**Kick-off memo: two-post gantry loading manipulator**

Our customer supplies automation to lathe builders, who sell our machine as part of their own cells. It needs a three-axis gantry loader on two posts that carries workpieces between lathe, pallet and gauge. We plan 100 a year.

**Work to do**
- Payload: 20 kg including the gripper, two shifts a day.
- Travel along the row: at least 2.5 m, at 1.2 m/s or more.
- Reach: 0.5 to 1.25 m in front of the post line, at 0.9 m/s or more.
- Vertical: the gripper face comes down to 1.4 m above the floor or lower, and lifts at least 0.8 m from its lowest point, at 0.9 m/s or more.
- It returns to a taught point, with the same load, within 0.2 mm.

**Room**
- At least 3.3 m clear between the feet, for the lathe.
- No more than 0.35 m behind the post line, where the aisle runs.
- Nothing above 4.1 m, under the hall crane.
- No more than 750 kg, for the customer's lifting gear.

**Interfaces**
- Gripper: 31.5 mm pilot, four M8 on a 90 mm square, one 6 mm and one 8 mm dowel 90 mm apart.
- Supply: 220 V, 2,150 W of rated motor power, 6 bar air through an 8 mm hose.
- The customer builds the cabinet. Its leads must plug in at one place on the machine.
- Some users add a second arm later. Its mounting comes with the machine; its drive and cables come with that arm.

**Surroundings:** coolant mist and fine chips, no washing down. The load must not fall when power fails.

**Cost:** works cost below 9,000 euros without the cabinet. Processes and suppliers are open.

---

**What the arm does to the beam**

The hard case is not the 20 kg but where it hangs. I allow 58 kg for ram, carriage and payload and 59 kg for the arm. At the outer limit, 1,394 mm from the beam's centre, the moment is 9.81 × (58 × 1.394 + 59 × 0.76) = 1.2 kN m. It twists the beam constantly.

Braking along the row is worse for the joints. At 13 m/s², the most that 2,000 N of peak thrust gives 137 kg and the rotor, the overhung masses turn the arm sideways with 13 × (58 × 1.394 + 59 × 0.76) = 1.6 kN m.

**An arm that stays out**

The arm could slide through its saddle, with the ram at its tip. Drawing back from 1.25 to 0.5 m would then push 0.75 m of arm out behind the beam, and the aisle allows 0.35 m. So the arm is fixed to the saddle and a carriage runs along its front. The deepest thing behind the post line is then the cable tray, at 295 mm.

The ram is one rigid piece. Raised, it tops out at 3,655 mm, so the hall height spares us a telescopic stage.

**Beam section**

The beam is a 200 × 100 × 8 tube, lying flat, on posts 4,000 mm apart. With the arm at mid-span it twists by T·L/(4·G·J) = 0.0009 rad, or 1.2 mm at the gripper. A 100 × 100 × 8 tube would twist 2.8 times as much and has no room for two rails, rack and stops. A 250 × 150 × 10 tube is stiffer but weighs 250 kg against 150, and takes the machine from 655 to 755 kg, over the limit.

The payload alone lowers the gripper by about 0.6 mm, before the guides' own give: 0.16 from beam bending, 0.27 from twist, 0.1 from the posts and 0.09 from the arm. Loaded and empty points must therefore be taught separately.

The posts are 140 × 140 × 8 tubes with an 80 mm brace at 60 degrees on the arm side, towards which the moment tips them.

**Three rails under the saddle**

Two size 20 rails lie on top of the beam, 138 mm apart, and a third on the arm-side face. The working saddle runs on eight blocks. In braking, the 1.6 kN m acts on end blocks 269 mm apart: 6.1 kN over three rails, or 2 kN a block. I estimate 3.2 kN on each side block at long reach; those will wear first.

The arm is an 80 × 140 × 6 tube on two feet with six M8. At 16 kN preload and 0.15 friction these hold about 1.2 kN m of turning, less than braking asks. A welded knee under the arm, with five M8 into the saddle's side plate, is there to make up the missing 0.4 kN m and props the arm out to 582 mm from the beam's centre. Whether its M8 and the six M6 into the arm hold that share is not shown yet and has to be worked out before release.

A second, empty saddle with the same holes and blocks waits at the near end for a later arm, pinned to the beam by a dog-point screw.

**Rack drives, one reducer size**

A 32 mm ball screw over 3 m whirls below 700 rpm; at 20 mm lead it would need 3,600 rpm for 1.2 m/s. Helical racks have no such limit. All axes use a size 90 planetary reducer of ratio 7: 300 a year of one unit is the cost aim's choice over three tailored sizes.

| Axis | Motor | Pinion travel | Speed at 3,000 rpm | Rated thrust |
|---|---|---|---|---|
| X | 1,000 W, 3.2 N m | 200 mm/turn | 1.43 m/s | 665 N |
| Y | 400 W, 1.27 N m | 150 mm/turn | 1.07 m/s | 350 N |
| Z | 750 W, 2.4 N m | 150 mm/turn | 1.07 m/s | 665 N |

Thrust is torque × 7 × 0.95 over the pitch radius. Ram and payload weigh 35 kg, or 343 N, so Z keeps 320 N to accelerate them. Its 4 N m brake holds 4 × 7 / 0.0239 = 1,170 N, 3.4 times the weight.

Each reducer sits in a 10 mm steel plate with 7.5 mm holes for M6 screws. Two jack screws push it into mesh before it is clamped, so backlash is set without shims.

**Straight seats on crooked tube**

Rails need flat seats and welded tube is not flat. I weld on 12 mm bars, stress-relieve beam and arm, then mill the seats to a nominal 5 mm with a 3 mm shoulder. That cleans up on a tube 3 mm out either way. Machining a thick-walled beam all over would cost mass and machine time.

At 100 machines a year I avoid tooling, so the frame is sawn tube and laser-cut S235. Saddle and carriage plates are milled 6061, to keep the moving mass down. The ram is a 60 × 60 × 10 aluminium tube with size 15 rails on opposite flanks, inside a box of plates. A spacer ground to the measured gap takes up the box's tolerance.

**Running into the ends**

Inductive limit switches trip 110, 58 and 50 mm before the X, Y and Z buffers. If they fail, X brings 150 J, against buffers rated 200 J, and Y 36 J against 72 J. A motor that still pushes at its peak adds 50 J on X, which leaves its buffers nothing in hand, and, over 19 mm of stroke, 20 J on Y. As the masses are estimates, I want a fifth more than Y's 56 J, or 67 J. A 25 mm buffer would take 45 J and meet 49 J; the 40 mm one has the same section and hardness, so it pushes no harder. Y has striker plates like those on X, since the carriage plate's 15 mm edge alone would meet only part of a 30 mm buffer. Together they take 23 mm more at each end than short buffers alone; the arm is long enough for that, so it doesn't come off the reach. The X buffers push with up to 20 kN, so their stops are steel blocks with four M8 and a 10 mm dowel.

**Cables**

Eight cables and the air hose start at one panel across the tray behind the beam. The cabinet's leads plug in there, and its earth lead is screwed on beside them. The X chain lies in the tray; five cables and the hose go on through a second chain behind the arm. They are tied at every chain end.

**Bought parts**

Rails, 24 blocks, ground racks and pinions, reducers, servos, chains, buffers and switches are catalogue items. A brush maker makes the Y rack's two brushes to size. The long X rails come as two butted lengths and the X rack as four.

**Putting it together and keeping it running**

1. Anchor the posts, lift the beam on and bolt it from below.
2. Fit panel, X rails, rack and trays; slide on the blocks and fit saddles and stops.
3. Dowel and bolt the arm, then the knee, Y rails, rack and carriage, with brushes and striker plates already on it.
4. Set the ram in from the front with its blocks on, fit the spacer and close the box.
5. Slide each reducer, with its plate and pinion, into mesh and add the motor, then fit chains and cables.

Felt pinions oil the racks through grease-gun nipples. Those of X and Y lift out through windows.

**Check against the brief**

| Target | Verdict |
|---|---|
| 20 kg payload, two shifts | drives and brake sized for it; life of guides, racks and reducers to be worked out from the duty cycle, then tested |
| 2.5 m along the row | met: 2,884 mm between limit switches, of which the dampers may take 384 |
| Reach 0.5 to 1.25 m | met: 442 to 1,394 mm |
| Down to 1.4 m, 0.8 m lift | met: 1,268 mm, 900 mm |
| 1.2 / 0.9 / 0.9 m/s | met: 1.4 / 1.0 / 1.0 m/s; see below for X |
| 0.2 mm repeatability | to be tested |
| 3.3 m between feet | met: 3,670 mm between base plates |
| 0.35 m behind | met: 295 mm |
| 4.1 m height | met: 3,655 mm |
| 750 kg | met by estimate: 655 kg |
| Gripper face | met: 31.5 mm pilot, four M8 on a 90 mm square, 6 and 8 mm dowel holes 90 mm apart |
| 220 V, 2,150 W, air | met: 1,000 + 400 + 750 = 2,150 W; air and tool signals end at the carriage |
| One plug-in place | met; the earth lead is screwed on there |
| Mounting for a second arm | partly met: the spare saddle is there with all its guide blocks, its rated stops are not |
| Load held without power | met by calculation for the ram, 1,170 N against 343 N; brake to be tested, and the gripper must keep its grip without air or current |
| Mist and chips | to be tested |
| 9,000 euros | not costed; one reducer size, sawn and laser-cut steel and catalogue racks serve it, but parts and work must be priced before release |

Weak spots:
- X peak torque is 64 N m at a reducer rated 50. If its short-time rating does not cover that, the stop from 1.4 m/s needs about 123 mm, more than the 110 available, and X must run at 1.2 m/s, where about 94 mm is enough.
- There are no bellows. Blocks have wipers, and caps close the screw holes of all rails, where chips would gather and work under the wipers. The Y rack's teeth face up, so two brushes on the carriage sweep them, with pinion and felt both between them so that the fresh oil stays on. Their screws face the arm, so worn brushes can be changed only with the carriage off it; a holder that comes out without that is still to be designed.
- A full-speed crash with the arm out loads blocks, arm joints and floor anchors hard, and the small Z buffers have no energy rating. Both need a test. The X buffers' 20 kN turns the arm about ten times as hard as braking, so hydraulic dampers must replace them, rated for at least a fifth more than 150 J plus 2,000 N times their stroke, and that stroke worked out from what joints, blocks and anchors hold. Whether their length fits into the 384 mm of travel beyond 2.5 m is still to be checked. Z needs buffers rated for ram, load, rotor and motor push, and striker plates too, as its 20 mm buffers land on walls 12 mm thick. How hard those buffers may push has to be worked out from what the screws of lugs and top plate hold.
- The near X stop leaves the spare saddle 55 mm. A second arm needs that stop removed and its own rated stops, which must be packed with every machine. Their places and rating have to be worked out together with the X dampers.
- At the far limit, 230 mm of the X chain's lower run stands past the tray unsupported. That puts 4 N m on the links' stops, and the upper run 10 N m at the near end; the chain's maker has to confirm both, or the runs need support.
- Nothing runs down the ram: a gripper must bring its own hose, leads and chain from the carriage.

Four needs are still missed: the model that follows has no X dampers, no rated Z buffers with striker plates, no stops for the second arm and no brush holder that comes out with the carriage in place. All must be in it before release.

design.py (build123d, millimetres) builds the pieces and their assembly, and ends with product, the parts list, where each made piece names the folder of its shop programs. Its other words: bodies: what moves as one, the first standing still; joins: how the copies of a body hold; joints: a tree, each at 0 in the pose drawn; after: joints that move first; holds_by: the pair that keeps a setting, or hand, or load; stops: copies that meet at the end of a range; loops: pins that close a linkage; couples: gears, screws, belts and cables; cables: drawn only; order: each copy with the way it comes from, and how far; show: about six seconds of the product at work; stands: false if it is held, hung or bolted down; mounted: what a wall, door or bench holds; comes_out: pulls right out; carries: the load of its use; yearly: how many are made in a year; spec: the ratings, loads, sizes and flows of such a product; drives: what moves each axis; tools: tool points with their payload. Part 1 of 3:

FILE: design.py
"""Two-post cantilever gantry loader: X along the beam (+y), Y along the arm (+x), Z up."""

import math
from collections import defaultdict, namedtuple

from build123d import *


def row(count, pitch, middle=0):
    return [middle + (k - (count - 1) / 2) * pitch for k in range(count)]


def grid(xs, ys):
    return [(x, y) for x in xs for y in ys]


def corners(across, along, middle=(0, 0)):
    return grid(row(2, across, middle[0]), row(2, along, middle[1]))


def bolt_square(circle):
    return corners(circle / math.sqrt(2), circle / math.sqrt(2))


# ---------------------------------------------------------------- standards
PITCH = {4: 0.7, 5: 0.8, 6: 1, 8: 1.25, 10: 1.5, 12: 1.75}
CLEAR = {4: 4.5, 5: 5.5, 6: 6.6, 8: 9, 12: 14}
COUNTERBORE = {4: (8, 4.5), 5: (9.5, 5.5), 6: (11, 6.5), 8: (15, 8.5)}
CAP_HEAD = {4: (7, 3), 5: (8.5, 4), 6: (10, 5), 8: (13, 6), 12: (18, 10)}  # ISO 4762: head, key
SUNK_HEAD = 2.24  # ISO 10642: head over thread diameter
WASHER_T, LEAD_IN = 1.6, 0.5
DOWEL_L, DOWEL_IN, TIGHT = 24, 12, 0.02  # an m6 pin sits 0.01 to 0.035 tight in a hole reamed so much under size
CONTACT_WASHER = {6: (6.4, 11, 0.7), 12: (13, 20.5, 1)}  # DIN 6798 A: bore, diameter, thickness

Guide = namedtuple("Guide", "rail_w rail_h screw hole bore bore_depth height under width length body across along thread")
GUIDE_20 = Guide(20, 17.5, 5, 6, 9.5, 8.5, 30, 4.6, 44, 77.5, 50.5, 32, 36, 6)  # HGR20 rail, HGH20CA block
GUIDE_15 = Guide(15, 12.5, 4, 4.5, 7.5, 5.3, 24, 4.5, 34, 56.8, 39.8, 26, 26, 6)  # EGR15U rail, EGH15CA block
RAIL_PITCH, RAIL_CAP_T, FOOT_CHAMFER = 60, {4: 1.1, 5: 2.2}, 0.8
BLOCK_SUNK = 8  # an M5 x 12 then enters a size 20 block by 5 of its 6
ELBOW_OUT, GREASE_HOLE = GUIDE_20.length / 2 + 6, 18  # an angled nipple, and the grease gun's way to it

Gear = namedtuple("Gear", "module size length holes felt_teeth window")
GEAR_X = Gear(2, 24, 1000, 8, 18, 78)  # helical rack, module 2, 24 square
GEAR_YZ = Gear(1.5, 19, 1180, 10, 24, 62)  # helical rack, module 1.5, 19 square
RACK_PINS = row(2, 1000)  # pin holes of the module 1.5 rack
HELIX, PRESSURE, PINION_TEETH, BACKLASH = 19.528, 20, 30, 0.08
RACK_PITCH, RACK_HOLE, RACK_SUNK = 125, 8, 7


def pitch_radius(gear, teeth=PINION_TEETH):
    return gear.module * teeth / 2 / math.cos(math.radians(HELIX))


def over_rack(gear, teeth=PINION_TEETH):
    """From the back of a rack to the axis of a pinion that runs on it."""
    return gear.size - gear.module + pitch_radius(gear, teeth)


# ---------------------------------------------------------------- posts
SPAN, POST_TOP = 4000, 2300
POST, POST_WALL, POST_R = 140, 8, 14
BASE_L, BASE_W, BASE_T, BASE_R, BASE_X = 780, 330, 20, 10, 215
ANCHOR_D, BASE_ROWS = 18, row(2, 266)  # for M16 floor anchors
ANCHORS = grid(row(3, 362), BASE_ROWS)
LEVELLERS = grid(row(2, 340), BASE_ROWS)
KNEE_BRACE_HOLES, KNEE_BRACE_UP, KNEE_BRACE_ALONG = (100, 160), 1830, 520  # M8 in posts and beam, for optional knee braces
BRACE, BRACE_WALL, BRACE_R, BRACE_ANGLE, BRACE_FOOT = 80, 4, 8, 60, 525
BRACE_L = (BRACE_FOOT - POST / 2) / math.cos(math.radians(BRACE_ANGLE))
VENT_D, VENT_Z = 7, 790  # drilled before welding: the brace vents into the post, the beam behind its tray, the arm over its saddle
FOOT_GUSSET = (90, 355, 15, 40, 12)  # base, height, tip, toe, thickness
CAP_GUSSET = (28, 95, 12, 10, 10)
CAP, CAP_T, CAP_R = 200, 10, 5
CAP_SCREWS, CAP_JACKS = corners(160, 160), corners(170, 80)
CAP_VENT_D = 14

# ---------------------------------------------------------------- beam
BEAM_W, BEAM_H, BEAM_WALL, BEAM_R, END_CAP_T = 200, 100, 8, 12, 5
BEAM_L = SPAN + CAP - 2 * END_CAP_T
BEAM_Y, BEAM_Z = SPAN / 2, POST_TOP + 2 * CAP_T + BEAM_H / 2
BEAM_TOP = BEAM_Z + BEAM_H / 2
SEAT_BAR, SEAT_T, SHOULDER_W, SHOULDER_H = 12, 5, 5, 3  # the seats clean up on a tube that is 3 out either way
SEAT_OVER, X_RACK_SEAT_W = 20, 25
RAIL_SCREW_L = 25  # takes the tube's whole wall under the thickest seat
X_SEATS, X_SEAT_HOLES = 3, 23  # butt-welded bars, milled one after the other and then ground in one pass
X_SEAT_L = X_SEAT_HOLES * RAIL_PITCH
X_RAIL_L, X_RAIL_HOLES, TOP_RAILS, SIDE_RAIL_Z = 4120, row(X_SEATS * X_SEAT_HOLES, RAIL_PITCH), (-68, 70), 2358
X_RACKS, X_RACK_BACK = 4, 46.5
X_RACK_HOLES = row(X_RACKS * GEAR_X.holes, RACK_PITCH)

# End stops. With the payload, X brings 150 J at 1.4 m/s and Y 36 J at 1 m/s, which their buffers take with up to 20 and 9 kN.
# A dowel takes the shear; the most loaded M8 sees 13 kN of its 21 kN proof load on either axis.
Buffer = namedtuple("Buffer", "d h thread stud")
BUFFER, Y_BUFFER = Buffer(20, 15, 6, 10), Buffer(30, 40, 6, 10)
X_BUFFER = Buffer(50, 50, 10, 20)
STOP_W, STOP_T, STOP_H, STOP_SUNK, STOP_SCREWS, BUFFER_AT = 60, 30, 56, 29, grid(row(2, 36), [0]), 41
STOP_DOWEL, STOP_DOWEL_IN = 10, 16
SPARE_STOP = -80
X_STOP_W, X_STOP_T, X_STOP_H, X_STOP_SCREWS = 60, 40, 70, corners(40, 22)
X_STOP_LANE, X_STOPS = -18, (420, 4075)  # the working saddle has a fixed stop at each end
STRIKER_W, STRIKER_H, STRIKER_T, STRIKER_SCREWS = 70, 60, 8, row(2, 44)
Y_STRIKER_L, Y_STRIKER_W, Y_STRIKER_SCREWS = 50, 33, row(2, 30)  # on the carriage plate's edges, between the guide blocks

TRAY_T, TRAY_R, BRACKET_W, BRACKET_T, BRACKET_SHIFT = 2, 2, 40, 5, 12
X_TRAY_L, X_TRAY_W, X_TRAY_H, X_TRAY_X, X_TRAY_Z = 1399, 172, 55, -209, 2370
X_TRAYS, X_TRAY_SCREWS = row(3, 1400, 1975), row(2, 144)
END_TRAY_BRACKETS, MIDDLE_TRAY_BRACKETS = row(2, 1160), row(2, 1240) + row(3, 145)
PANEL_Y, PANEL_Z, PANEL_L, PANEL_H, PANEL_FOOT, PANEL_T, PANEL_R = 2330, 2403, 189, 54, 90, 5, 8  # across the tray, before the X chain
SOCKETS = [(-X_TRAY_X - BEAM_W / 2 + s, row(2, 26)[k % 2]) for k, s in enumerate(row(9, 16))]
PANEL_SCREWS, EARTH = grid([9], row(2, 24, 38)), [(9, 76)]
SOCKET_THREAD, SOCKET_HOLE, SOCKET_BACK, SOCKET_FRONT = 16, 16.5, 30, 20
EARTH_LUG_T, EARTH_LUG_L, EARTH_BARREL = 1, 16, 5.6  # DIN 46234 6-6
TRAY_GAP_L, TRAY_GAP_IN = 140, 8  # the middle tray's wall is open at the panel
TRAY_GAP_AT = PANEL_Y + (SOCKET_BACK - PANEL_FOOT) / 2 - X_TRAYS[1]
X_BRACKET_OUT = -X_TRAY_X - BEAM_W / 2
BRACKET_FOOT_H, BRACKET_SCREWS = 33, grid(row(2, 24), [-19])
TRAY_GUSSET = (155, BRACKET_FOOT_H, 8, 5, 5)
X_BRACKETS = sorted(y + s - BRACKET_SHIFT for y, some in zip(X_TRAYS, (END_TRAY_BRACKETS, MIDDLE_TRAY_BRACKETS, END_TRAY_BRACKETS)) for s in some)

# ---------------------------------------------------------------- saddles
PLATE_T = 15
SADDLE_L, SADDLE_Y, SPARE_Y = 395, 2305, 0
SADDLE_Z = BEAM_TOP + SEAT_T + GUIDE_20.height
SADDLE_TOP = SADDLE_Z + PLATE_T
SIDE_X, SIDE_H = BEAM_W / 2 + SEAT_T + GUIDE_20.height, 123
SADDLE_EDGE = SIDE_X + PLATE_T
X_BUFFER_AT = SEAT_T + GUIDE_20.height + PLATE_T / 2
SADDLE_BLOCKS = row(2, 269, SADDLE_L / 2)
MIDDLE_BLOCK = 235  # a third block on each top rail, under the arm
SIDE_SCREWS, SIDE_DOWELS = row(5, 86, SADDLE_L / 2), row(2, 310, SADDLE_L / 2)
DIAMOND_HEAD = 5.95  # its narrow lands take up 0.1 of the pins' distance either way
ARM_ON_SADDLE = 295
KNEE_SCREWS = [(-25, -16), (-25, -52), (-25, -88), (25, -16), (25, -52)]
SPARE_HOLES = [(68, -33), (118, -33), (118, -69), (118, -105)]  # M8, for an arm of the other hand

# ---------------------------------------------------------------- arm
ARM_W, ARM_H, ARM_WALL, ARM_R, ARM_ROOT, ARM_TIP = 80, 140, 6, 10, -80, 1621
ARM_Y, ARM_Z = SADDLE_Y + ARM_ON_SADDLE, 2542
ARM_FRONT = ARM_Y - ARM_W / 2
FOOT_L, FOOT_W, FOOT_T, FOOT_LINE = 160, 35, 20, 20
FOOT_SCREWS, FOOT_DOWEL, FOOT_RIBS = row(3, 68), 18, row(2, 84)
PARKING_AT = (FOOT_SCREWS[1], ARM_ON_SADDLE - ARM_W / 2 - FOOT_LINE)  # a free foot hole of the spare saddle, over a hole in the beam
PARKING_L, PARKING_DOG_D, PARKING_DOG_L = 70, 5.5, 4  # DIN 915 M8
PARKING_TURNS = (SADDLE_TOP - BEAM_TOP + PARKING_DOG_L) / PITCH[8]
ARM_RIB = (32, 85, 10, 8, 8)
Y_RAIL_L, Y_RAIL_X, Y_RAIL_HOLES, Y_RAILS = 1420, 845, row(24, RAIL_PITCH), row(2, 106)
Y_RACK_X, Y_RACK_BACK, Y_RACK_SEAT_W = 763, -30, 20
Y_STOPS, Y_STOP_UP = (103, 1604), 5
KNEE_L, KNEE_W, KNEE_H, KNEE_T, KNEE_FLANGE_T = 432, 76, 105, 10, 12
KNEE_WEB = (400, KNEE_H, 10, 25, KNEE_T)
KNEE_WINDOWS = [(69, 46, 60), (155, 37, 50), (235, 30, 40)]  # along, down, diameter
KNEE_TOP_SCREWS = grid(row(3, 150, 266), row(2, 44))
KNEE_PAD_T, KNEE_SETBACK = 5, 1  # a milled pad under the arm; only the flange bears on the saddle
KNEE_Z = ARM_Z - ARM_H / 2 - KNEE_PAD_T - KNEE_T
Y_TRAY_L, Y_TRAY_W, Y_TRAY_H, Y_TRAY_X, Y_TRAY_Z = 1380, 116, 40, 890, 2559  # behind the arm
Y_BRACKET_OUT, Y_TRAY_SCREWS, Y_TRAY_BRACKETS = 60, row(2, 90), row(3, 600)
Y_BRACKETS = [Y_TRAY_X + s - BRACKET_SHIFT for s in Y_TRAY_BRACKETS]
Y_TRAY_Y = ARM_Y + ARM_W / 2 + Y_BRACKET_OUT

# ---------------------------------------------------------------- Y carriage, from the ram's and the arm's centre lines
RAM_X, CARRIAGE_LEFT, CARRIAGE_RIGHT, CARRIAGE_H = 820, -218, 89, 180
CARRIAGE_BACK = ARM_FRONT - SEAT_T - GUIDE_20.height
CARRIAGE_FRONT = CARRIAGE_BACK - PLATE_T
Y_BLOCKS = grid((-111, 52), Y_RAILS)
BRUSHES, BRUSH_UP = (-211, -40), Y_RACK_BACK + GEAR_YZ.size  # either side of pinion and felt, from the tips of the rack's teeth
BRUSH_W, BRUSH_H, BRUSH_L, BRISTLE, BRUSH_SCREWS, BRUSH_SUNK = 12, 48, 29, 8, row(2, 24, 28), 14
RAM, RAM_WALL, RAM_R, RAM_L, RAM_GROOVE, RAM_GAP = 60, 10, 2, 1415, 3, 7
RAM_Y = CARRIAGE_FRONT - RAM_GAP - RAM / 2
WALL_T, WALL_H, WALL_DEPTH = 12, 172, 97
WALL_IN = RAM / 2 - RAM_GROOVE + GUIDE_15.height
WALL_BACK = CARRIAGE_FRONT - RAM_Y
SPACER_T, SPACER_L = 2, 146  # ground to the gap that is measured between the switch wall and its blocks
WALL_LINES = (WALL_IN + WALL_T / 2, -WALL_IN - SPACER_T - WALL_T / 2)
WALL_ROWS = row(5, 33)
WALL_SCREWS = grid(WALL_LINES, WALL_ROWS)
WALL_DOWELS = row(2, 156)
Z_CHAIN_ON_WALL, Z_CHAIN_ON_RAM = grid([-34], row(2, 24)), grid([40], row(2, 40))  # M5, for the Z chain that comes with a gripper
Z_BLOCKS, FRONT_LEFT = row(2, 104), -66
OILER_L, OILER_W, OILER_T, OILER_SCREWS = 76, 20, 6, row(2, 56)
MAST_W, MAST_X, MAST_FOOT, MAST_REACH = 45, -100, 46, 228
MAST_SCREWS = corners(28, 27, (0, 66.5))
MAST_RIB, MAST_RIB_X = (135, 95, 10, 10, 5), -17
AIR_OUTLET = (7, 110)
BENT_T, BENT_R = 6, 10

# ---------------------------------------------------------------- ram, from its lower end
RAM_Z = ARM_Z + WALL_H / 2 + BUFFER.h - RAM_L
Z_RAIL_L, Z_RAIL_AT, Z_RAIL_HOLES, Z_RACK_BACK = 1180, 816, row(20, RAIL_PITCH), 24
GROOVE_W, GROOVE_FROM, GROOVE_R, Z_RAIL_SCREW_L = 15.2, 218, 5.5, 16
RAM_SCREWS, HOSE_D, HOSE_AT = corners(48, 48), 20, 22
RAM_CAP_L, RAM_CAP_W, RAM_CAP_T, RAM_BUFFERS = 132, 62, 12, row(2, 112)
Z_STROKE = 1000
LUG_L, LUG_W, LUG_H, LUG_SCREWS, LUG_BORE = 36, 44, 22, row(2, 26), 21
LUG_TOP = RAM_L - WALL_H - 2 * BUFFER.h - Z_STROKE
FLANGE, FLANGE_T, FLANGE_R, FLANGE_PILOT = 120, 10, 5, 31.5
TOOL_SCREWS, TOOL_DOWELS = corners(90, 90), dict(zip((6, 8), row(2, 90)))  # four M8; a 6 H7 and an 8 H7 let a tool on one way only

# ---------------------------------------------------------------- drives; z = 0 is the reducer's mounting face
REDUCER, REDUCER_L, REDUCER_SPIGOT, REDUCER_FLANGE_T, RATIO = 90, 100, 80, 14, 7  # size 90 planetary reducer
REDUCER_SCREWS, SHAFT_D, SHAFT_FROM, SHAFT_TO = bolt_square(100), 22, -9, -46
KEY, KEY_L, KEY_DEPTH, KEY_AT = 6, 28, 3.5, -28  # DIN 6885 A 6 x 6 x 28
CLAMP_AT, CLAMP_OUT, CLAMP_SEAT = 86, 15, 6
MOTOR, MOTOR_SPIGOT, MOTOR_SHAFT, MOTOR_SHAFT_L, MOTOR_FLANGE_T = 80, 70, 19, 35, 10  # 80 frame servo
MOTOR_SCREWS, STATOR_1000, STATOR_750, STATOR_400, BRAKE_L, ENCODER_L = bolt_square(90), 115, 85, 65, 42, 25
PLUG_OUT, PLUG_ASIDE, PLUG_L, SOCKET_L = 54, 14, 36, 22
MOUNT_L, MOUNT_T, MOUNT_SCREWS, MOUNT_HOLE = 124, 10, corners(106, 44), 7.5  # oversize holes set the mesh
STAND = GUIDE_20.height + PLATE_T + MOUNT_T  # above the seat of the rack
PINION_END, PINION_FLOOR, END_WASHER_D, END_WASHER_T = -54, -46.5, 28, 6
JACK_L, JACK_BAR, JACK_GAP, JACK_FIXINGS, JACK_SCREWS, JACK_SCREW_L = 80, 12, 3.5, row(2, 64), row(2, 38), 25
JACK_PLATE_T, JACK_PLATE_W = 8, 28
FELT_W, FELT_END, AXLE_D = 18, -26, 10  # from the carriage plate's back
FELT_WINDOW, AXLE_THREAD, OIL_SCREW_L = 43, 11, 30  # the X and Y felts lift out with their oiler plates
X_DRIVE = (X_RACK_BACK - over_rack(GEAR_X), SADDLE_BLOCKS[0])
X_FELT = (X_RACK_BACK - over_rack(GEAR_X, GEAR_X.felt_teeth), 168)
Y_DRIVE = (-172, Y_RACK_BACK + over_rack(GEAR_YZ))
Y_FELT = (-104, Y_RACK_BACK + over_rack(GEAR_YZ, GEAR_YZ.felt_teeth))
Z_DRIVE = (Z_RACK_BACK - over_rack(GEAR_YZ), 11)
Z_FELT = (Z_RACK_BACK - over_rack(GEAR_YZ, GEAR_YZ.felt_teeth), -64)

# ---------------------------------------------------------------- switches: home, its limit, the far limit; Z homes at the top
SWITCH_L, SWITCH_GAP = 54, 1
DOG_L, DOG_W, DOG_T, DOG_SCREWS = 80, 12, 5, row(2, 36)
# A limit trips by lead before the buffer. From full speed, 20 ms of delay and a stop at peak thrust take 102 (X), 54 (Y) and 37 (Z, downwards).
# An axis's two limits stand further apart than lead and buffer stroke together, so that a dog never covers both.
Limits = namedtuple("Limits", "switches lead dogs")
X_LIMITS, Y_LIMITS, Z_LIMITS = Limits((152, 174, 380), 110, 2), Limits((-50, -28, 54), 58, 1), Limits((-33, -11, 52), 50, 1)
X_SWITCH_LANE, Y_SWITCH, Z_SWITCH_LANE = -86, (5, 78), -24
SWITCH_PLATE_W, SWITCH_PLATE_L, SWITCH_PLATE_T, SWITCH_PLATE_SCREWS = 124, 92, 5, row(2, 36)
HUB_L, HUB_W, HUB_H, HUB_SCREWS, HUB_PORTS, HUB_PORT_L = 90, 30, 20, row(2, 72), row(6, 13), 12
TOOL_PORTS = row(4, 14)  # two valve outputs and two gripper inputs

# ---------------------------------------------------------------- cable chains
POWER_D, SIGNAL_D, AIR_D, LEAD_D, BUNDLE = 8, 6, 8, 3, 11
CABLES = [POWER_D if k in (2, 5, 7) else SIGNAL_D for k in range(1, 9)] + [AIR_D]  # W1 to W8 and the tool's air hose
Chain = namedtuple("Chain", "axis pitch width lower upper screws start lanes cables")
# The X chain is self-supporting. At the far limit switch 230 of its lower run stand past the tray and put 4 N m on the links' stops;
# the upper run puts 10 N m on them at the near end. The lower run is laid down link by link and does not slide on the tray's edge.
X_CHAIN = Chain("X", 68, 125, 15, 18, row(2, 80), 2687, row(9, 12), CABLES)
Y_CHAIN = Chain("Y", 56, 78, 5, 7, row(2, 44), 907, row(6, 10), CABLES[3:])
COMB_AT, COMB_L, COMB_BAR, COMB_TOOTH, TIE_W, TIE_T = 49, 14, 6, 6, 3.6, 1  # strain relief in each end bracket
MAST_TIE_UP = CARRIAGE_H / 2 + 3  # a tie holds the Z switches' leads on the mast's edge, out of the ram's way
MAST_LANES = [((MAST_W + LEAD_D) / 2 + out, y) for out, y in ((0, -LEAD_D / 2), (LEAD_D * math.sin(math.radians(60)), 0), (0, LEAD_D / 2))]
HARNESS_T, HARNESS_TIES = 4, 60  # a bracket behind the arm's root carries the leads from chain to chain
HARNESS_Z = ARM_Z - POWER_D / 2 - HARNESS_T
HARNESS_SLOT_W = Y_CHAIN.lanes[1] - Y_CHAIN.lanes[0] - COMB_TOOTH
HARNESS_SLOTS = [(Y_BRACKET_OUT + (a + b) / 2, HARNESS_TIES) for a, b in zip(Y_CHAIN.lanes, Y_CHAIN.lanes[1:])]
CHAIN_H, CHEEK, CHEEK_GAP, CHAIN_PIN, PIN_HEAD, PIN_HEAD_T, HEEL = 50, 4, 0.2, 12, 20, 1.5, 28
CHAIN_END_L, CHAIN_END_HOLE = 90, 75
CHAIN_BEND, CHAIN_FREE = (18, 36, 36, 36, 36, 18), 45


def chain_angles(chain, rolled=0):
    """The angle at each pin, with the bend rolled on by so many links."""
    return [0] * (chain.lower + rolled) + list(CHAIN_BEND) + [0] * (chain.upper - rolled)


def chain_pins(chain):
    """Along, up and heading at each pin, from the fixed end."""
    along, up, heading, pins = 0, 0, 0, []
    for angle in chain_angles(chain):
        heading += angle
        pins.append((along, up, heading))
        along += chain.pitch * math.cos(math.radians(heading))
        up += chain.pitch * math.sin(math.radians(heading))
    return pins


X_SHELF_H = X_TRAY_Z + TRAY_T + chain_pins(X_CHAIN)[-1][1] - SADDLE_TOP
X_SHELF_W, X_SHELF_WEB, X_SHELF_END, X_SHELF_FOOT, X_SHELF_SHIFT = 50, -BEAM_W / 2, -275, -18, 10
X_SHELF_Y = X_CHAIN.start + chain_pins(X_CHAIN)[-1][0] - CHAIN_END_HOLE - SADDLE_Y + X_SHELF_SHIFT
X_SHELF_SCREWS = grid(row(2, 28), [-PLATE_T / 2])
MAST_TOP = Y_TRAY_Z + TRAY_T + chain_pins(Y_CHAIN)[-1][1] - ARM_Z
X_HUB_UP, Y_HUB_AT = 62, (6, 78)

# ---------------------------------------------------------------- travels, buffer to buffer
X_STOP_REACH, Y_STOP_REACH = X_STOP_T / 2 + X_BUFFER.h + STRIKER_T, STOP_T / 2 + Y_BUFFER.h + STRIKER_T
X_RANGE = [X_STOPS[0] + X_STOP_REACH - SADDLE_Y, X_STOPS[1] - X_STOP_REACH - SADDLE_L - SADDLE_Y]
SPARE_RANGE = [SPARE_STOP + STOP_T / 2 + BUFFER.h - SPARE_Y, X_STOPS[0] - X_STOP_T / 2 - SADDLE_L - SPARE_Y]
Y_RANGE = [Y_STOPS[0] + Y_STOP_REACH - RAM_X - CARRIAGE_LEFT, Y_STOPS[1] - Y_STOP_REACH - RAM_X - CARRIAGE_RIGHT]


def dog_places(limits, origin, low, high):
    """At one end the dogs cover the home switch and then its limit, at the other only the far limit."""
    _, lower, upper = limits.switches
    back = [DOG_L * (k + 0.5) - limits.lead for k in range(limits.dogs)]
    return [origin + lower + low - s for s in back] + [origin + upper + high + s for s in back]


X_DOGS = dog_places(X_LIMITS, SADDLE_Y, *X_RANGE)
Y_DOGS = dog_places(Y_LIMITS, RAM_X + Y_SWITCH[0], *Y_RANGE)
Z_DOGS = dog_places(Z_LIMITS, ARM_Z - RAM_Z, -Z_STROKE, 0)
Y_DOG_LANE = CARRIAGE_FRONT + Y_SWITCH[1] - ARM_Y

X, Y, Z = Vector(1, 0, 0), Vector(0, 1, 0), Vector(0, 0, 1)
FROM_BASE = (Align.CENTER, Align.CENTER, Align.MIN)


# ================================================================ features
def face(origin, x_dir, normal):
    return Plane(origin=origin, x_dir=x_dir, z_dir=normal)


def top(z):
    return Plane.XY.offset(z)


def spots(plane, points, back=False):
    """Places on a plane, pointing out of it, or out of its back."""
    return [plane.location * Pos(*p) * Rot(180 * back, 0, 0) for p in points]


def drilled(plane, points, d, depth):
    with Locations(*spots(plane, points)):
        Hole(d / 2, depth)


def tapped_blind(plane, points, size, depth):
    drilled(plane, points, size, depth)
    drilled(plane, points, size - PITCH[size], depth + 3 * PITCH[size])


def counterbored(plane, points, size, depth, back=False, sunk=None):
    d, usual = COUNTERBORE[size]
    with Locations(*spots(plane, points, back)):
        CounterBoreHole(CLEAR[size] / 2, d / 2, sunk or usual, depth)


def countersunk(plane, points, size, depth):
    with Locations(*spots(plane, points)):
        CounterSinkHole(CLEAR[size] / 2, SUNK_HEAD * size / 2, depth, 90)


def reamed(plane, points, d, depth, back=False):
    """H7 bores with a lead-in."""
    with Locations(*spots(plane, points, back)):
        CounterSinkHole(d / 2, d / 2 + LEAD_IN, depth, 90)


def slab(xs, ys, zs, mode=Mode.ADD):
    with Locations(tuple(min(v) for v in (xs, ys, zs))):
        Box(*(abs(v[1] - v[0]) for v in (xs, ys, zs)), align=Align.MIN, mode=mode)


def rod(d, z0, z1, points=((0, 0),), plane=Plane.XY, mode=Mode.ADD):
    with Locations(*spots(plane.offset(min(z0, z1)), points)):
        Cylinder(d / 2, abs(z1 - z0), align=FROM_BASE, mode=mode)


def rounded_plate(length, width, r, t, middle=(0, 0), plane=Plane.XY, mode=Mode.ADD):
    with BuildSketch(plane) as outline:
        with Locations(middle):
            RectangleRounded(length, width, r)
    extrude(outline.sketch, t, mode=mode)


def box_tube(plane, width, height, wall, r, length):
    with BuildSketch(plane) as section:
        RectangleRounded(width, height, r)
        if r > wall:
            RectangleRounded(width - 2 * wall, height - 2 * wall, r - wall, mode=Mode.SUBTRACT)
        else:
            Rectangle(width - 2 * wall, height - 2 * wall, mode=Mode.SUBTRACT)
    extrude(section.sketch, length)


def turned(*profile, mode=Mode.ADD):
    with BuildSketch(Plane.XZ) as half:
        Polygon(*profile, align=None)
    revolve(half.sketch, Axis.Z, mode=mode)


def hexagon(flats, z0, z1, mode=Mode.ADD):
    with BuildSketch(top(z0)) as outline:
        RegularPolygon(flats / 2, 6, major_radius=False)
    extrude(outline.sketch, z1 - z0, mode=mode)


def folded(plane, line, t, r, width):
    """Sheet of thickness t along its middle line, with the inside radius r at each fold."""
    with BuildSketch(plane) as section:
        with BuildLine():
            FilletPolyline(*line, radius=r + t / 2)
        trace(line_width=t)
    extrude(section.sketch, width / 2, both=True)


def block_holes(guide, middles, along_x=True):
    sizes = (guide.along, guide.across) if along_x else (guide.across, guide.along)
    return [p for middle in middles for p in corners(*sizes, middle)]


# ================================================================ posts
def make_base_plate():
    with BuildPart() as part:
        rounded_plate(BASE_L, BASE_W, BASE_R, BASE_T)
        drilled(top(BASE_T), ANCHORS, ANCHOR_D, BASE_T)
        drilled(top(BASE_T), LEVELLERS, 12, BASE_T)
    return part.part


def make_post():
    with BuildPart() as part:
        box_tube(Plane.XY, POST, POST, POST_WALL, POST_R, POST_TOP - BASE_T)
        for side in (1, -1):
            drilled(Plane.XZ.offset(side * POST / 2), corners(*KNEE_BRACE_HOLES, (0, KNEE_BRACE_UP)), 8, POST_WALL)
        drilled(Plane.YZ.offset(POST / 2), [(0, VENT_Z)], VENT_D, POST_WALL)
    return part.part


def make_brace():
    """Along x from the middle of its foot, mitred to the base plate and to the post."""
    sin, cos = math.sin(math.radians(BRACE_ANGLE)), math.cos(math.radians(BRACE_ANGLE))
    with BuildPart() as part:
        box_tube(Plane.YZ.offset(-BRACE), BRACE, BRACE, BRACE_WALL, BRACE_R, BRACE_L + 2 * BRACE)
        split(bisect_by=Plane((0, 0, 0), z_dir=(sin, cos, 0)))
        split(bisect_by=Plane((BRACE_L, 0, 0), z_dir=(-cos, sin, 0)))
    return part.part


def gusset(base, height, tip, toe, t, snipe=0, windows=()):
    heel = [(0, snipe), (snipe, 0)] if snipe else [(0, 0)]
    with BuildPart() as part:
        with BuildSketch():
            Polygon(*heel, (base, 0), (base, toe), (tip, height), (0, height), align=None)
            for x, y, d in windows:
                with Locations((x, y)):
                    Circle(d / 2, mode=Mode.SUBTRACT)
        extrude(amount=t / 2, both=True)
    return part.part


def make_foot_gusset():
    return gusset(*FOOT_GUSSET)


def make_cap_gusset():
    return gusset(*CAP_GUSSET)


def make_post_cap():
    with BuildPart() as part:
        rounded_plate(CAP, CAP, CAP_R, CAP_T)
        drilled(top(CAP_T), [(0, 0)], CAP_VENT_D, CAP_T)
        drilled(top(CAP_T), CAP_SCREWS, CLEAR[12], CAP_T)
        drilled(top(CAP_T), CAP_JACKS, 8, CAP_T)
    return part.part


# ================================================================ beam
def make_beam():
    with BuildPart() as part:
        box_tube(Plane.XZ.offset(-BEAM_L / 2), BEAM_W, BEAM_H, BEAM_WALL, BEAM_R, BEAM_L)
        upper, lower = top(BEAM_H / 2), top(-BEAM_H / 2)
        drilled(upper, grid(TOP_RAILS, X_RAIL_HOLES), GUIDE_20.screw, BEAM_WALL)
        drilled(upper, grid([X_RACK_BACK - RACK_HOLE], X_RACK_HOLES), 6, BEAM_WALL)
        for (x, y), screws in [((0, SPARE_STOP), STOP_SCREWS), *[((X_STOP_LANE, y), X_STOP_SCREWS) for y in X_STOPS]]:
            drilled(upper, [(x + u, y + v - BEAM_Y) for u, v in screws], 8, BEAM_WALL)
            reamed(upper, [(x, y - BEAM_Y)], STOP_DOWEL, BEAM_WALL)
        drilled(upper, [(PARKING_AT[0], SPARE_Y + PARKING_AT[1] - BEAM_Y)], CLEAR[6], BEAM_WALL)
        drilled(upper, [(X_SWITCH_LANE, y + s - BEAM_Y) for y, s in grid(X_DOGS, DOG_SCREWS)], 4, BEAM_WALL)
        drilled(Plane.YZ.offset(BEAM_W / 2), grid(X_RAIL_HOLES, [SIDE_RAIL_Z - BEAM_Z]), GUIDE_20.screw, BEAM_WALL)
        drilled(Plane.YZ.offset(-BEAM_W / 2), [(PANEL_Y - s - BEAM_Y, PANEL_Z - down - BEAM_Z) for down, s in PANEL_SCREWS + EARTH], 6, BEAM_WALL)
        drilled(Plane.YZ.offset(-BEAM_W / 2), [(y + s - BEAM_Y, X_TRAY_Z - BRACKET_T + z - BEAM_Z) for y in X_BRACKETS for s, z in BRACKET_SCREWS], 5, BEAM_WALL)
        drilled(Plane.YZ.offset(-BEAM_W / 2), [(0, 0)], VENT_D, BEAM_WALL)
        drilled(lower, [(x, y + end) for x, y in CAP_SCREWS for end in row(2, SPAN)], 12, BEAM_WALL)
        drilled(lower, [p for y in row(2, SPAN - 2 * KNEE_BRACE_ALONG) for p in corners(*KNEE_BRACE_HOLES, (0, y))], 8, BEAM_WALL)
    return part.part


def make_beam_seat():
    with BuildPart() as part:
        rounded_plate(CAP, CAP, CAP_R, CAP_T)
        drilled(top(CAP_T), CAP_SCREWS, 12, CAP_T)
    return part.part


def make_beam_end_cap():
    with BuildPart() as part:
        rounded_plate(BEAM_W, BEAM_H, BEAM_R, END_CAP_T)
    return part.part


def rail_seat(length, holes):
    """Welded on as a plain bar; then the seat and its shoulder are milled, and the holes drilled in line with the tube."""
    ends, edge = row(2, length), GUIDE_20.rail_w / 2
    with BuildPart() as part:
        slab(ends, (-edge, edge), (0, SEAT_T))
        slab(ends, (-edge - SHOULDER_W, -edge), (0, SEAT_T + SHOULDER_H))
        drilled(top(SEAT_T), grid(holes, [0]), CLEAR[GUIDE_20.screw], SEAT_T)
    return part.part


def make_x_rail_seat():
    return rail_seat(X_SEAT_L, row(X_SEAT_HOLES, RAIL_PITCH))


def make_x_rack_seat():
    """The rack's back lies on the shoulder, at y = 0."""
    ends = row(2, GEAR_X.length)
    with BuildPart() as part:
        slab(ends, (0, X_RACK_SEAT_W), (0, SEAT_T))
        slab(ends, (-SHOULDER_W, 0), (0, SEAT_T + SHOULDER_H))
        drilled(top(SEAT_T), grid(row(GEAR_X.holes, RACK_PITCH), [RACK_HOLE]), CLEAR[6], SEAT_T)
    return part.part


def make_x_stop():
    """Its buffer points along +y."""
    with BuildPart() as part:
        Box(X_STOP_W, X_STOP_T, X_STOP_H, align=FROM_BASE)
        drilled(top(X_STOP_H), X_STOP_SCREWS, CLEAR[8], X_STOP_H)
        reamed(Plane.XY, [(0, 0)], STOP_DOWEL - TIGHT, STOP_DOWEL_IN + 2, back=True)
        tapped_blind(Plane.XZ.offset(-X_STOP_T / 2), [(0, X_BUFFER_AT)], X_BUFFER.thread, X_BUFFER.stud + 3)
    return part.part


def make_striker_plate():
    with BuildPart() as part:
        Box(STRIKER_W, STRIKER_H, STRIKER_T, align=FROM_BASE)
        countersunk(top(STRIKER_T), grid(STRIKER_SCREWS, [0]), 6, STRIKER_T)
    return part.part


def make_y_striker_plate():
    with BuildPart() as part:
        Box(Y_STRIKER_L, Y_STRIKER_W, STRIKER_T, align=FROM_BASE)
        countersunk(top(STRIKER_T), grid(Y_STRIKER_SCREWS, [0]), 5, STRIKER_T)
    return part.part


def make_stop_block():
    """Its buffer points along +y."""
    with BuildPart() as part:
        Box(STOP_W, STOP_T, STOP_H, align=FROM_BASE)
        chamfer(part.edges().filter_by(Axis.Y).group_by(Axis.Z)[-1], 2)
        counterbored(top(STOP_H), STOP_SCREWS, 8, STOP_H, sunk=STOP_SUNK)
        reamed(Plane.XY, [(0, 0)], STOP_DOWEL - TIGHT, STOP_DOWEL_IN + 2, back=True)
        front = Plane.XZ.offset(-STOP_T / 2)
        drilled(front, [(0, BUFFER_AT)], BUFFER.thread, BUFFER.stud + 2)
        drilled(front, [(0, BUFFER_AT)], BUFFER.thread - PITCH[BUFFER.thread], STOP_T)
    return part.part


def tray_bracket(out, tray_w, screws):
    with BuildPart() as part:
        slab((0, out + tray_w / 2), row(2, BRACKET_W), (0, BRACKET_T))
        drilled(top(BRACKET_T), [(out + s, -BRACKET_SHIFT) for s in screws], 5, BRACKET_T)
    return part.part


def make_x_tray_bracket():
    return tray_bracket(X_BRACKET_OUT, X_TRAY_W, X_TRAY_SCREWS)


def make_tray_bracket_foot():
    with BuildPart() as part:
        slab((-BRACKET_FOOT_H, 0), row(2, BRACKET_W), (0, BRACKET_T))
        drilled(top(BRACKET_T), [(z, s) for s, z in BRACKET_SCREWS], CLEAR[5], BRACKET_T)
    return part.part


def make_tray_gusset():
    return gusset(*TRAY_GUSSET)


END_TRAY_HOLES = grid(END_TRAY_BRACKETS, X_TRAY_SCREWS)
MIDDLE_TRAY_HOLES = grid(MIDDLE_TRAY_BRACKETS, X_TRAY_SCREWS)
Y_TRAY_HOLES = grid(Y_TRAY_BRACKETS, Y_TRAY_SCREWS)
X_CHAIN_ANCHOR = grid([X_CHAIN.start - CHAIN_END_HOLE - X_TRAYS[1]], X_CHAIN.screws)
Y_CHAIN_ANCHOR = grid([Y_CHAIN.start - CHAIN_END_HOLE - Y_TRAY_X], Y_CHAIN.screws)


def tray(length, width, height, holes, gap=False):
    side = (width - TRAY_T) / 2
    with BuildPart() as part:
        folded(Plane.YZ, [(-side, height), (-side, TRAY_T / 2), (side, TRAY_T / 2), (side, height)], TRAY_T, TRAY_R, length)
        drilled(top(TRAY_T), holes, CLEAR[6], TRAY_T)
        if gap:
            slab(row(2, TRAY_GAP_L, TRAY_GAP_AT), (-width, TRAY_GAP_IN - width / 2), (0, height), Mode.SUBTRACT)
    return part.part


def make_end_tray():
    return tray(X_TRAY_L, X_TRAY_W, X_TRAY_H, END_TRAY_HOLES)


def make_middle_tray():
    return tray(X_TRAY_L, X_TRAY_W, X_TRAY_H, MIDDLE_TRAY_HOLES + X_CHAIN_ANCHOR, gap=True)


def make_connector_panel():
    """x = 0 lies on the beam; z points to the cabinet's plugs."""
    with BuildPart() as part:
        folded(Plane.XZ, [(PANEL_T / 2, PANEL_FOOT), (PANEL_T / 2, PANEL_T / 2), (PANEL_L, PANEL_T / 2)], PANEL_T, PANEL_R, PANEL_H)
        drilled(top(PANEL_T), SOCKETS, SOCKET_HOLE, PANEL_T)
        drilled(Plane.YZ, PANEL_SCREWS + EARTH, CLEAR[6], PANEL_T)
    return part.part


def make_switch_dog():
    with BuildPart() as part:
        Box(DOG_L, DOG_W, DOG_T, align=FROM_BASE)
        countersunk(top(DOG_T), grid(DOG_SCREWS, [0]), 4, DOG_T)
    return part.part


# ================================================================ saddles
SADDLE_BLOCK_HOLES = block_holes(GUIDE_20, grid(TOP_RAILS, SADDLE_BLOCKS), along_x=False)
MIDDLE_BLOCK_HOLES = block_holes(GUIDE_20, grid(TOP_RAILS, [MIDDLE_BLOCK]), along_x=False)
SIDE_BLOCK_HOLES = block_holes(GUIDE_20, grid(SADDLE_BLOCKS, [SIDE_RAIL_Z - SADDLE_Z]))
SIDE_LINE = SIDE_X + PLATE_T / 2
ARM_DOWELS = [(side * FOOT_DOWEL, ARM_ON_SADDLE + side * (ARM_W / 2 + FOOT_LINE)) for side in (1, -1)]
X_SWITCHES = grid([X_SWITCH_LANE], X_LIMITS.switches)


def mount_holes(drive):
    return [(drive[0] + across, drive[1] + along) for along, across in MOUNT_SCREWS]


def make_saddle_top():
    with BuildPart() as part:
        slab((-BEAM_W / 2, SADDLE_EDGE), (0, SADDLE_L), (0, PLATE_T))
        upper = top(PLATE_T)
        counterbored(upper, SADDLE_BLOCK_HOLES + MIDDLE_BLOCK_HOLES, 5, PLATE_T, sunk=BLOCK_SUNK)
        drilled(upper, grid(TOP_RAILS, [MIDDLE_BLOCK - ELBOW_OUT]), GREASE_HOLE, PLATE_T)
        counterbored(upper, grid([SIDE_LINE], SIDE_SCREWS), 6, PLATE_T)
        reamed(upper, grid([SIDE_LINE], SIDE_DOWELS), 6, PLATE_T)
        reamed(upper, ARM_DOWELS, 6 - TIGHT, PLATE_T)
        drilled(upper, grid(FOOT_SCREWS, row(2, ARM_W + 2 * FOOT_LINE, ARM_ON_SADDLE)), 8, PLATE_T)
        drilled(upper, [X_DRIVE], GEAR_X.window, PLATE_T)
        drilled(upper, mount_holes(X_DRIVE), 6, PLATE_T)
        drilled(upper, [X_FELT], FELT_WINDOW, PLATE_T)
        drilled(upper, [(X_FELT[0] + s, X_FELT[1]) for s in OILER_SCREWS], 5, PLATE_T)
        tapped_blind(Plane.YZ.offset(X_SHELF_WEB), [(X_SHELF_Y + y, PLATE_T + z) for y, z in X_SHELF_SCREWS], 5, 12.5)
        drilled(upper, [(X_DRIVE[0] - REDUCER / 2 - JACK_GAP - JACK_BAR / 2, X_DRIVE[1] + s) for s in JACK_FIXINGS], 5, PLATE_T)
        drilled(upper, X_SWITCHES, 8, PLATE_T)  # M8 x 1
        for end in (0, SADDLE_L):
            tapped_blind(Plane.XZ.offset(-end), [(X_STOP_LANE + s, PLATE_T / 2) for s in STRIKER_SCREWS], 6, 14)
    return part.part


def make_saddle_side():
    with BuildPart() as part:
        slab((0, SADDLE_L), (-SIDE_H, 0), (0, PLATE_T))
        counterbored(top(PLATE_T), SIDE_BLOCK_HOLES, 5, PLATE_T, sunk=BLOCK_SUNK)
        drilled(top(PLATE_T), [(ARM_ON_SADDLE + y, z) for y, z in KNEE_SCREWS] + SPARE_HOLES, 8, PLATE_T)
        tapped_blind(Plane.XZ, grid(SIDE_SCREWS, [PLATE_T / 2]), 6, 13)
        reamed(Plane.XZ, grid(SIDE_DOWELS, [PLATE_T / 2]), 6 - TIGHT, DOWEL_IN + 2, back=True)
        tapped_blind(Plane.XZ.offset(SIDE_H), [(SADDLE_L / 2, PLATE_T / 2)], 6, 12)
    return part.part


def make_x_chain_bracket():
    web, shelf = X_SHELF_WEB - BENT_T / 2, X_SHELF_H - BENT_T / 2
    with BuildPart() as part:
        folded(Plane.XZ, [(web, X_SHELF_FOOT), (web, shelf), (X_SHELF_END, shelf)], BENT_T, BENT_R, X_SHELF_W)
        drilled(Plane.YZ.offset(X_SHELF_WEB), X_SHELF_SCREWS, CLEAR[5], BENT_T)
        drilled(top(X_SHELF_H), [(X_TRAY_X + s, -X_SHELF_SHIFT) for s in X_CHAIN.screws], 5, BENT_T)
        drilled(Plane.YZ.offset(X_SHELF_WEB), [(0, X_HUB_UP + s) for s in HUB_SCREWS], 4, BENT_T)
    return part.part


# ================================================================ arm
def make_arm():
    with BuildPart() as part:
        box_tube(Plane.YZ.offset(ARM_ROOT), ARM_W, ARM_H, ARM_WALL, ARM_R, ARM_TIP - ARM_ROOT)
        front = Plane.XZ.offset(ARM_W / 2)
        drilled(front, grid([Y_RAIL_X + s for s in Y_RAIL_HOLES], Y_RAILS), GUIDE_20.screw, ARM_WALL)
        drilled(front, grid(row(GEAR_YZ.holes, RACK_PITCH, Y_RACK_X), [Y_RACK_BACK + RACK_HOLE]), 6, ARM_WALL)
        drilled(front, [(x + s, Y_STOP_UP + z) for x in Y_STOPS for z, s in STOP_SCREWS], 8, ARM_WALL)
        reamed(front, grid(Y_STOPS, [Y_STOP_UP]), STOP_DOWEL, ARM_WALL)
        drilled(Plane.XZ.offset(-ARM_W / 2), [(x + s, Y_TRAY_Z - BRACKET_T + z - ARM_Z) for x in Y_BRACKETS for s, z in BRACKET_SCREWS], 5, ARM_WALL)
        drilled(Plane.XZ.offset(-ARM_W / 2), [(s, HARNESS_Z + z - ARM_Z) for s, z in BRACKET_SCREWS], 5, ARM_WALL)
        drilled(top(ARM_H / 2), [(x + s, Y_DOG_LANE) for x, s in grid(Y_DOGS, DOG_SCREWS)], 4, ARM_WALL)
        drilled(top(-ARM_H / 2), [(SADDLE_EDGE + x, y) for x, y in KNEE_TOP_SCREWS], 6, ARM_WALL)
        drilled(top(-ARM_H / 2), [(0, 0)], VENT_D, ARM_WALL)
    return part.part


def make_arm_end_cap():
    with BuildPart() as part:
        rounded_plate(ARM_W, ARM_H, ARM_R, END_CAP_T)
    return part.part


def make_arm_foot():
    """Its sole is milled after welding, in one set-up with the knee pad and square to the rail seats."""
    with BuildPart() as part:
        slab(row(2, FOOT_L), (0, FOOT_W), (0, FOOT_T))
        drilled(top(FOOT_T), grid(FOOT_SCREWS, [FOOT_LINE]), CLEAR[8], FOOT_T)
        reamed(Plane.XY, [(FOOT_DOWEL, FOOT_LINE)], 6, FOOT_T, back=True)
    return part.part


def make_arm_rib():
    return gusset(*ARM_RIB)


def make_y_rail_seat():
    return rail_seat(Y_RAIL_L + 2 * SEAT_OVER, Y_RAIL_HOLES)


def make_y_rack_seat():
    """One rib is the shoulder of the rack, whose back lies at y = 0, and of the lower rail."""
    shift, rail_at = Y_RAIL_X - Y_RACK_X, Y_RAILS[0] - Y_RACK_BACK
    rail_ends, rack_ends = row(2, Y_RAIL_L + 2 * SEAT_OVER, shift), row(2, GEAR_YZ.length + 2 * SEAT_OVER)
    edge = rail_at + GUIDE_20.rail_w / 2
    with BuildPart() as part:
        slab(rail_ends, row(2, GUIDE_20.rail_w, rail_at), (0, SEAT_T))
        slab(rail_ends, (edge, edge + SHOULDER_W), (0, SEAT_T + SHOULDER_H))
        slab(rack_ends, (edge, 0), (0, SEAT_T + SHOULDER_H))
        slab(rack_ends, (0, Y_RACK_SEAT_W), (0, SEAT_T))
        drilled(top(SEAT_T), [(shift + s, rail_at) for s in Y_RAIL_HOLES], CLEAR[GUIDE_20.screw], SEAT_T)
        drilled(top(SEAT_T), grid(row(GEAR_YZ.holes, RACK_PITCH), [RACK_HOLE]), CLEAR[6], SEAT_T)
    return part.part


def make_knee_pad():
    """Its milled face is up."""
    with BuildPart() as part:
        slab((KNEE_FLANGE_T, KNEE_L), row(2, ARM_W - 2 * ARM_R), (0, KNEE_PAD_T))
        drilled(top(KNEE_PAD_T), KNEE_TOP_SCREWS, CLEAR[6], KNEE_PAD_T)
    return part.part


def make_y_tray_bracket():
    return tray_bracket(Y_BRACKET_OUT, Y_TRAY_W, Y_TRAY_SCREWS)


def make_harness_bracket():
    """x = 0 lies on the arm's back. Each lead is tied to the web beside a slot."""
    inner, outer = row(2, Y_CHAIN.lanes[-1] - Y_CHAIN.lanes[0] + COMB_TOOTH, Y_BRACKET_OUT)
    half, end = BRACKET_W / 2, HARNESS_TIES + COMB_L / 2 + COMB_BAR
    with BuildPart() as part:
        with BuildSketch() as outline:
            Polygon((0, -half), (outer, -half), (outer, end), (inner, end), (inner, half), (0, half), align=None)
            fillet(outline.vertices().filter_by_position(Axis.X, inner, outer), 3)
            with Locations(*HARNESS_SLOTS):
                SlotOverall(COMB_L, HARNESS_SLOT_W, rotation=90, mode=Mode.SUBTRACT)
        extrude(amount=HARNESS_T)
    return part.part


def make_y_tray():
    return tray(Y_TRAY_L, Y_TRAY_W, Y_TRAY_H, Y_TRAY_HOLES + Y_CHAIN_ANCHOR)


KNEE_FLANGE_HOLES = [(y, z + SADDLE_Z - KNEE_Z) for y, z in KNEE_SCREWS]


def make_knee_flange():
    with BuildPart() as part:
        slab(row(2, KNEE_W), (-KNEE_H, 0), (0, KNEE_FLANGE_T))
        drilled(top(KNEE_FLANGE_T), KNEE_FLANGE_HOLES, CLEAR[8], KNEE_FLANGE_T)
    return part.part


def make_knee_top():
    with BuildPart() as part:
        slab((KNEE_SETBACK, KNEE_L), row(2, KNEE_W), (0, KNEE_T))
        fillet(part.edges().filter_by(Axis.Z).group_by(Axis.X)[-1], CAP_R)
        drilled(top(KNEE_T), KNEE_TOP_SCREWS, CLEAR[6], KNEE_T)
    return part.part


def make_knee_web():
    return gusset(*KNEE_WEB, windows=KNEE_WINDOWS)


# ================================================================ Y carriage
Y_BLOCK_HOLES = block_holes(GUIDE_20, Y_BLOCKS)
Z_BLOCK_HOLES = block_holes(GUIDE_15, grid([0], Z_BLOCKS), along_x=False)
Y_SWITCHES = grid(Y_LIMITS.switches, [Y_SWITCH[1]])
Z_SWITCHES = grid([Z_SWITCH_LANE], sorted(-up for up in Z_LIMITS.switches))  # the switch wall's y points down

def make_y_carriage_plate():
    with BuildPart() as part:
        slab((CARRIAGE_LEFT, CARRIAGE_RIGHT), row(2, CARRIAGE_H), (0, PLATE_T))
        front = top(PLATE_T)
        counterbored(front, Y_BLOCK_HOLES, 5, PLATE_T, sunk=BLOCK_SUNK)
        counterbored(Plane.XY, WALL_SCREWS, 5, PLATE_T, back=True)
        reamed(front, grid(WALL_LINES, WALL_DOWELS), 6, PLATE_T)
        drilled(front, [Y_DRIVE], GEAR_YZ.window, PLATE_T)
        drilled(front, mount_holes(Y_DRIVE), 6, PLATE_T)
        drilled(front, [Y_FELT], FELT_WINDOW, PLATE_T)
        drilled(front, [(Y_FELT[0], Y_FELT[1] + s) for s in OILER_SCREWS], 5, PLATE_T)
        drilled(front, [(Y_DRIVE[0] + s, Y_DRIVE[1] + MOUNT_L / 2 + JACK_GAP + JACK_BAR / 2) for s in JACK_FIXINGS], 5, PLATE_T)
        drilled(front, [(MAST_X + x, z) for x, z in MAST_SCREWS], 5, PLATE_T)
        tapped_blind(Plane.XZ.offset(-CARRIAGE_H / 2), [(Y_SWITCH[0] + s, PLATE_T / 2) for s in SWITCH_PLATE_SCREWS], 5, 12.5)
        drilled(front, grid(BRUSHES, [BRUSH_UP + s for s in BRUSH_SCREWS]), 4, PLATE_T)
        for edge in (CARRIAGE_LEFT, CARRIAGE_RIGHT):
            tapped_blind(Plane.YZ.offset(edge), grid([Y_STOP_UP + s for s in Y_STRIKER_SCREWS], [PLATE_T / 2]), 5, 10)
    return part.part


def make_z_wall(switches=False):
    """x runs from the ram's centre line to the carriage plate; the outer face is up."""
    with BuildPart() as part:
        ends = (WALL_BACK - WALL_DEPTH, WALL_BACK)
        slab(ends, row(2, WALL_H), (0, WALL_T))
        counterbored(top(WALL_T), Z_BLOCK_HOLES, 4, WALL_T, sunk=COUNTERBORE[4][1] + SPACER_T * switches)
        for x in ends:
            tapped_blind(Plane.YZ.offset(x), grid(WALL_ROWS, [WALL_T / 2]), 5, 11.5)
        reamed(Plane.YZ.offset(WALL_BACK), grid(WALL_DOWELS, [WALL_T / 2]), 6 - TIGHT, DOWEL_IN + 2)
        if switches:
            drilled(top(WALL_T), Z_SWITCHES, 8, WALL_T)  # M8 x 1
        else:
            drilled(top(WALL_T), Z_CHAIN_ON_WALL, 5, WALL_T)
    return part.part


def make_z_switch_wall():
    return make_z_wall(switches=True)


def make_z_spacer():
    with BuildPart() as part:
        rounded_plate(GUIDE_15.width + 2, SPACER_L, 2, SPACER_T)
        drilled(top(SPACER_T), Z_BLOCK_HOLES, CLEAR[4], SPACER_T)
    return part.part


def make_z_front_plate():
    with BuildPart() as part:
        slab((FRONT_LEFT, WALL_IN + WALL_T), row(2, WALL_H), (0, PLATE_T))
        front = top(PLATE_T)
        counterbored(front, WALL_SCREWS, 5, PLATE_T)
        drilled(front, [Z_DRIVE], GEAR_YZ.window, PLATE_T)
        drilled(front, mount_holes(Z_DRIVE), 6, PLATE_T)
        drilled(front, [Z_FELT], CLEAR[6], PLATE_T)
        drilled(front, [(Z_FELT[0] + s, Z_FELT[1]) for s in OILER_SCREWS], 5, PLATE_T)
        tapped_blind(Plane.YZ.offset(FRONT_LEFT), [(Z_DRIVE[1] + s, PLATE_T / 2) for s in JACK_FIXINGS], 5, 10)
    return part.part


def make_oiler_plate():
    with BuildPart() as part:
        Box(OILER_L, OILER_W, OILER_T, align=FROM_BASE)
        drilled(top(OILER_T), grid(OILER_SCREWS, [0]), CLEAR[5], OILER_T)
        drilled(top(OILER_T), [(0, 0)], CLEAR[6], OILER_T)
    return part.part


def make_chain_mast():
    """y = 0 is the carriage's front face, z = 0 the arm's centre line."""
    shelf = MAST_TOP - BENT_T / 2
    with BuildPart() as part:
        folded(Plane.YZ, [(-BENT_T / 2, MAST_FOOT), (-BENT_T / 2, shelf), (MAST_REACH, shelf)], BENT_T, BENT_R, MAST_W)
        drilled(Plane.XZ, MAST_SCREWS, CLEAR[5], BENT_T)
        drilled(Plane.XZ, [AIR_OUTLET], SOCKET_HOLE, BENT_T)
        drilled(top(MAST_TOP), [(0, Y_TRAY_Y - CARRIAGE_FRONT + s) for s in Y_CHAIN.screws], 5, BENT_T)
        drilled(top(MAST_TOP), [(Y_HUB_AT[0], Y_HUB_AT[1] + s) for s in HUB_SCREWS], 4, BENT_T)
    return part.part


def make_mast_rib():
    return gusset(*MAST_RIB, snipe=BENT_R + 3)


def make_y_switch_plate():
    with BuildPart() as part:
        rounded_plate(SWITCH_PLATE_W, SWITCH_PLATE_L, 3, SWITCH_PLATE_T, (0, SWITCH_PLATE_L / 2))
        drilled(top(SWITCH_PLATE_T), grid(SWITCH_PLATE_SCREWS, [PLATE_T / 2]), CLEAR[5], SWITCH_PLATE_T)
        drilled(top(SWITCH_PLATE_T), Y_SWITCHES, 8, SWITCH_PLATE_T)  # M8 x 1
    return part.part


# ================================================================ ram
def make_ram():
    with BuildPart() as part:
        box_tube(Plane.XY, RAM, RAM, RAM_WALL, RAM_R, RAM_L)
        for side in (1, -1):
            flank = Plane.YZ.offset(side * RAM / 2)
            rounded_plate(GROOVE_W, RAM_L, GROOVE_R, -side * RAM_GROOVE, (0, GROOVE_FROM + RAM_L / 2), flank, Mode.SUBTRACT)
            drilled(flank, [(0, Z_RAIL_AT + s) for s in Z_RAIL_HOLES], GUIDE_15.screw, RAM_WALL)
            drilled(flank, grid(LUG_SCREWS, [LUG_TOP - LUG_H / 2]), 6, RAM_WALL)
            drilled(Plane.XZ.offset(side * RAM / 2), [(0, HOSE_AT)], HOSE_D, RAM_WALL)
        drilled(Plane.XZ.offset(RAM / 2), grid([Z_RACK_BACK - RACK_HOLE], row(GEAR_YZ.holes, RACK_PITCH, Z_RAIL_AT)), 6, RAM_WALL)
        reamed(Plane.XZ.offset(RAM / 2), [(Z_RACK_BACK - RACK_HOLE, Z_RAIL_AT + s) for s in RACK_PINS], 6 - TIGHT, RAM_WALL)
        tapped_blind(Plane.YZ.offset(-RAM / 2), [(Z_SWITCH_LANE, z + s) for z, s in grid(Z_DOGS, DOG_SCREWS)], 4, 8.5)
        for z in (0, RAM_L):
            tapped_blind(top(z), RAM_SCREWS, 6, 14)
    return part.part


def make_ram_top_plate():
    with BuildPart() as part:
        rounded_plate(RAM_CAP_L, RAM_CAP_W, 3, RAM_CAP_T)
        counterbored(top(RAM_CAP_T), RAM_SCREWS, 6, RAM_CAP_T)
        drilled(top(RAM_CAP_T), grid(RAM_BUFFERS, [0]), 6, RAM_CAP_T)
        drilled(top(RAM_CAP_T), Z_CHAIN_ON_RAM, 5, RAM_CAP_T)
        drilled(top(RAM_CAP_T), [(0, 0)], HOSE_D, RAM_CAP_T)  # for the tool's hoses
    return part.part


def make_ram_stop_lug():
    """z = 0 lies on the ram; its buffer points along +y."""
    with BuildPart() as part:
        Box(LUG_W, LUG_H, LUG_L, align=FROM_BASE)
        counterbored(top(LUG_L), grid(LUG_SCREWS, [0]), 6, LUG_L, sunk=LUG_BORE)
        tapped_blind(Plane.XZ.offset(-LUG_H / 2), [(0, RAM_BUFFERS[1] - RAM / 2)], BUFFER.thread, BUFFER.stud + 2)
    return part.part
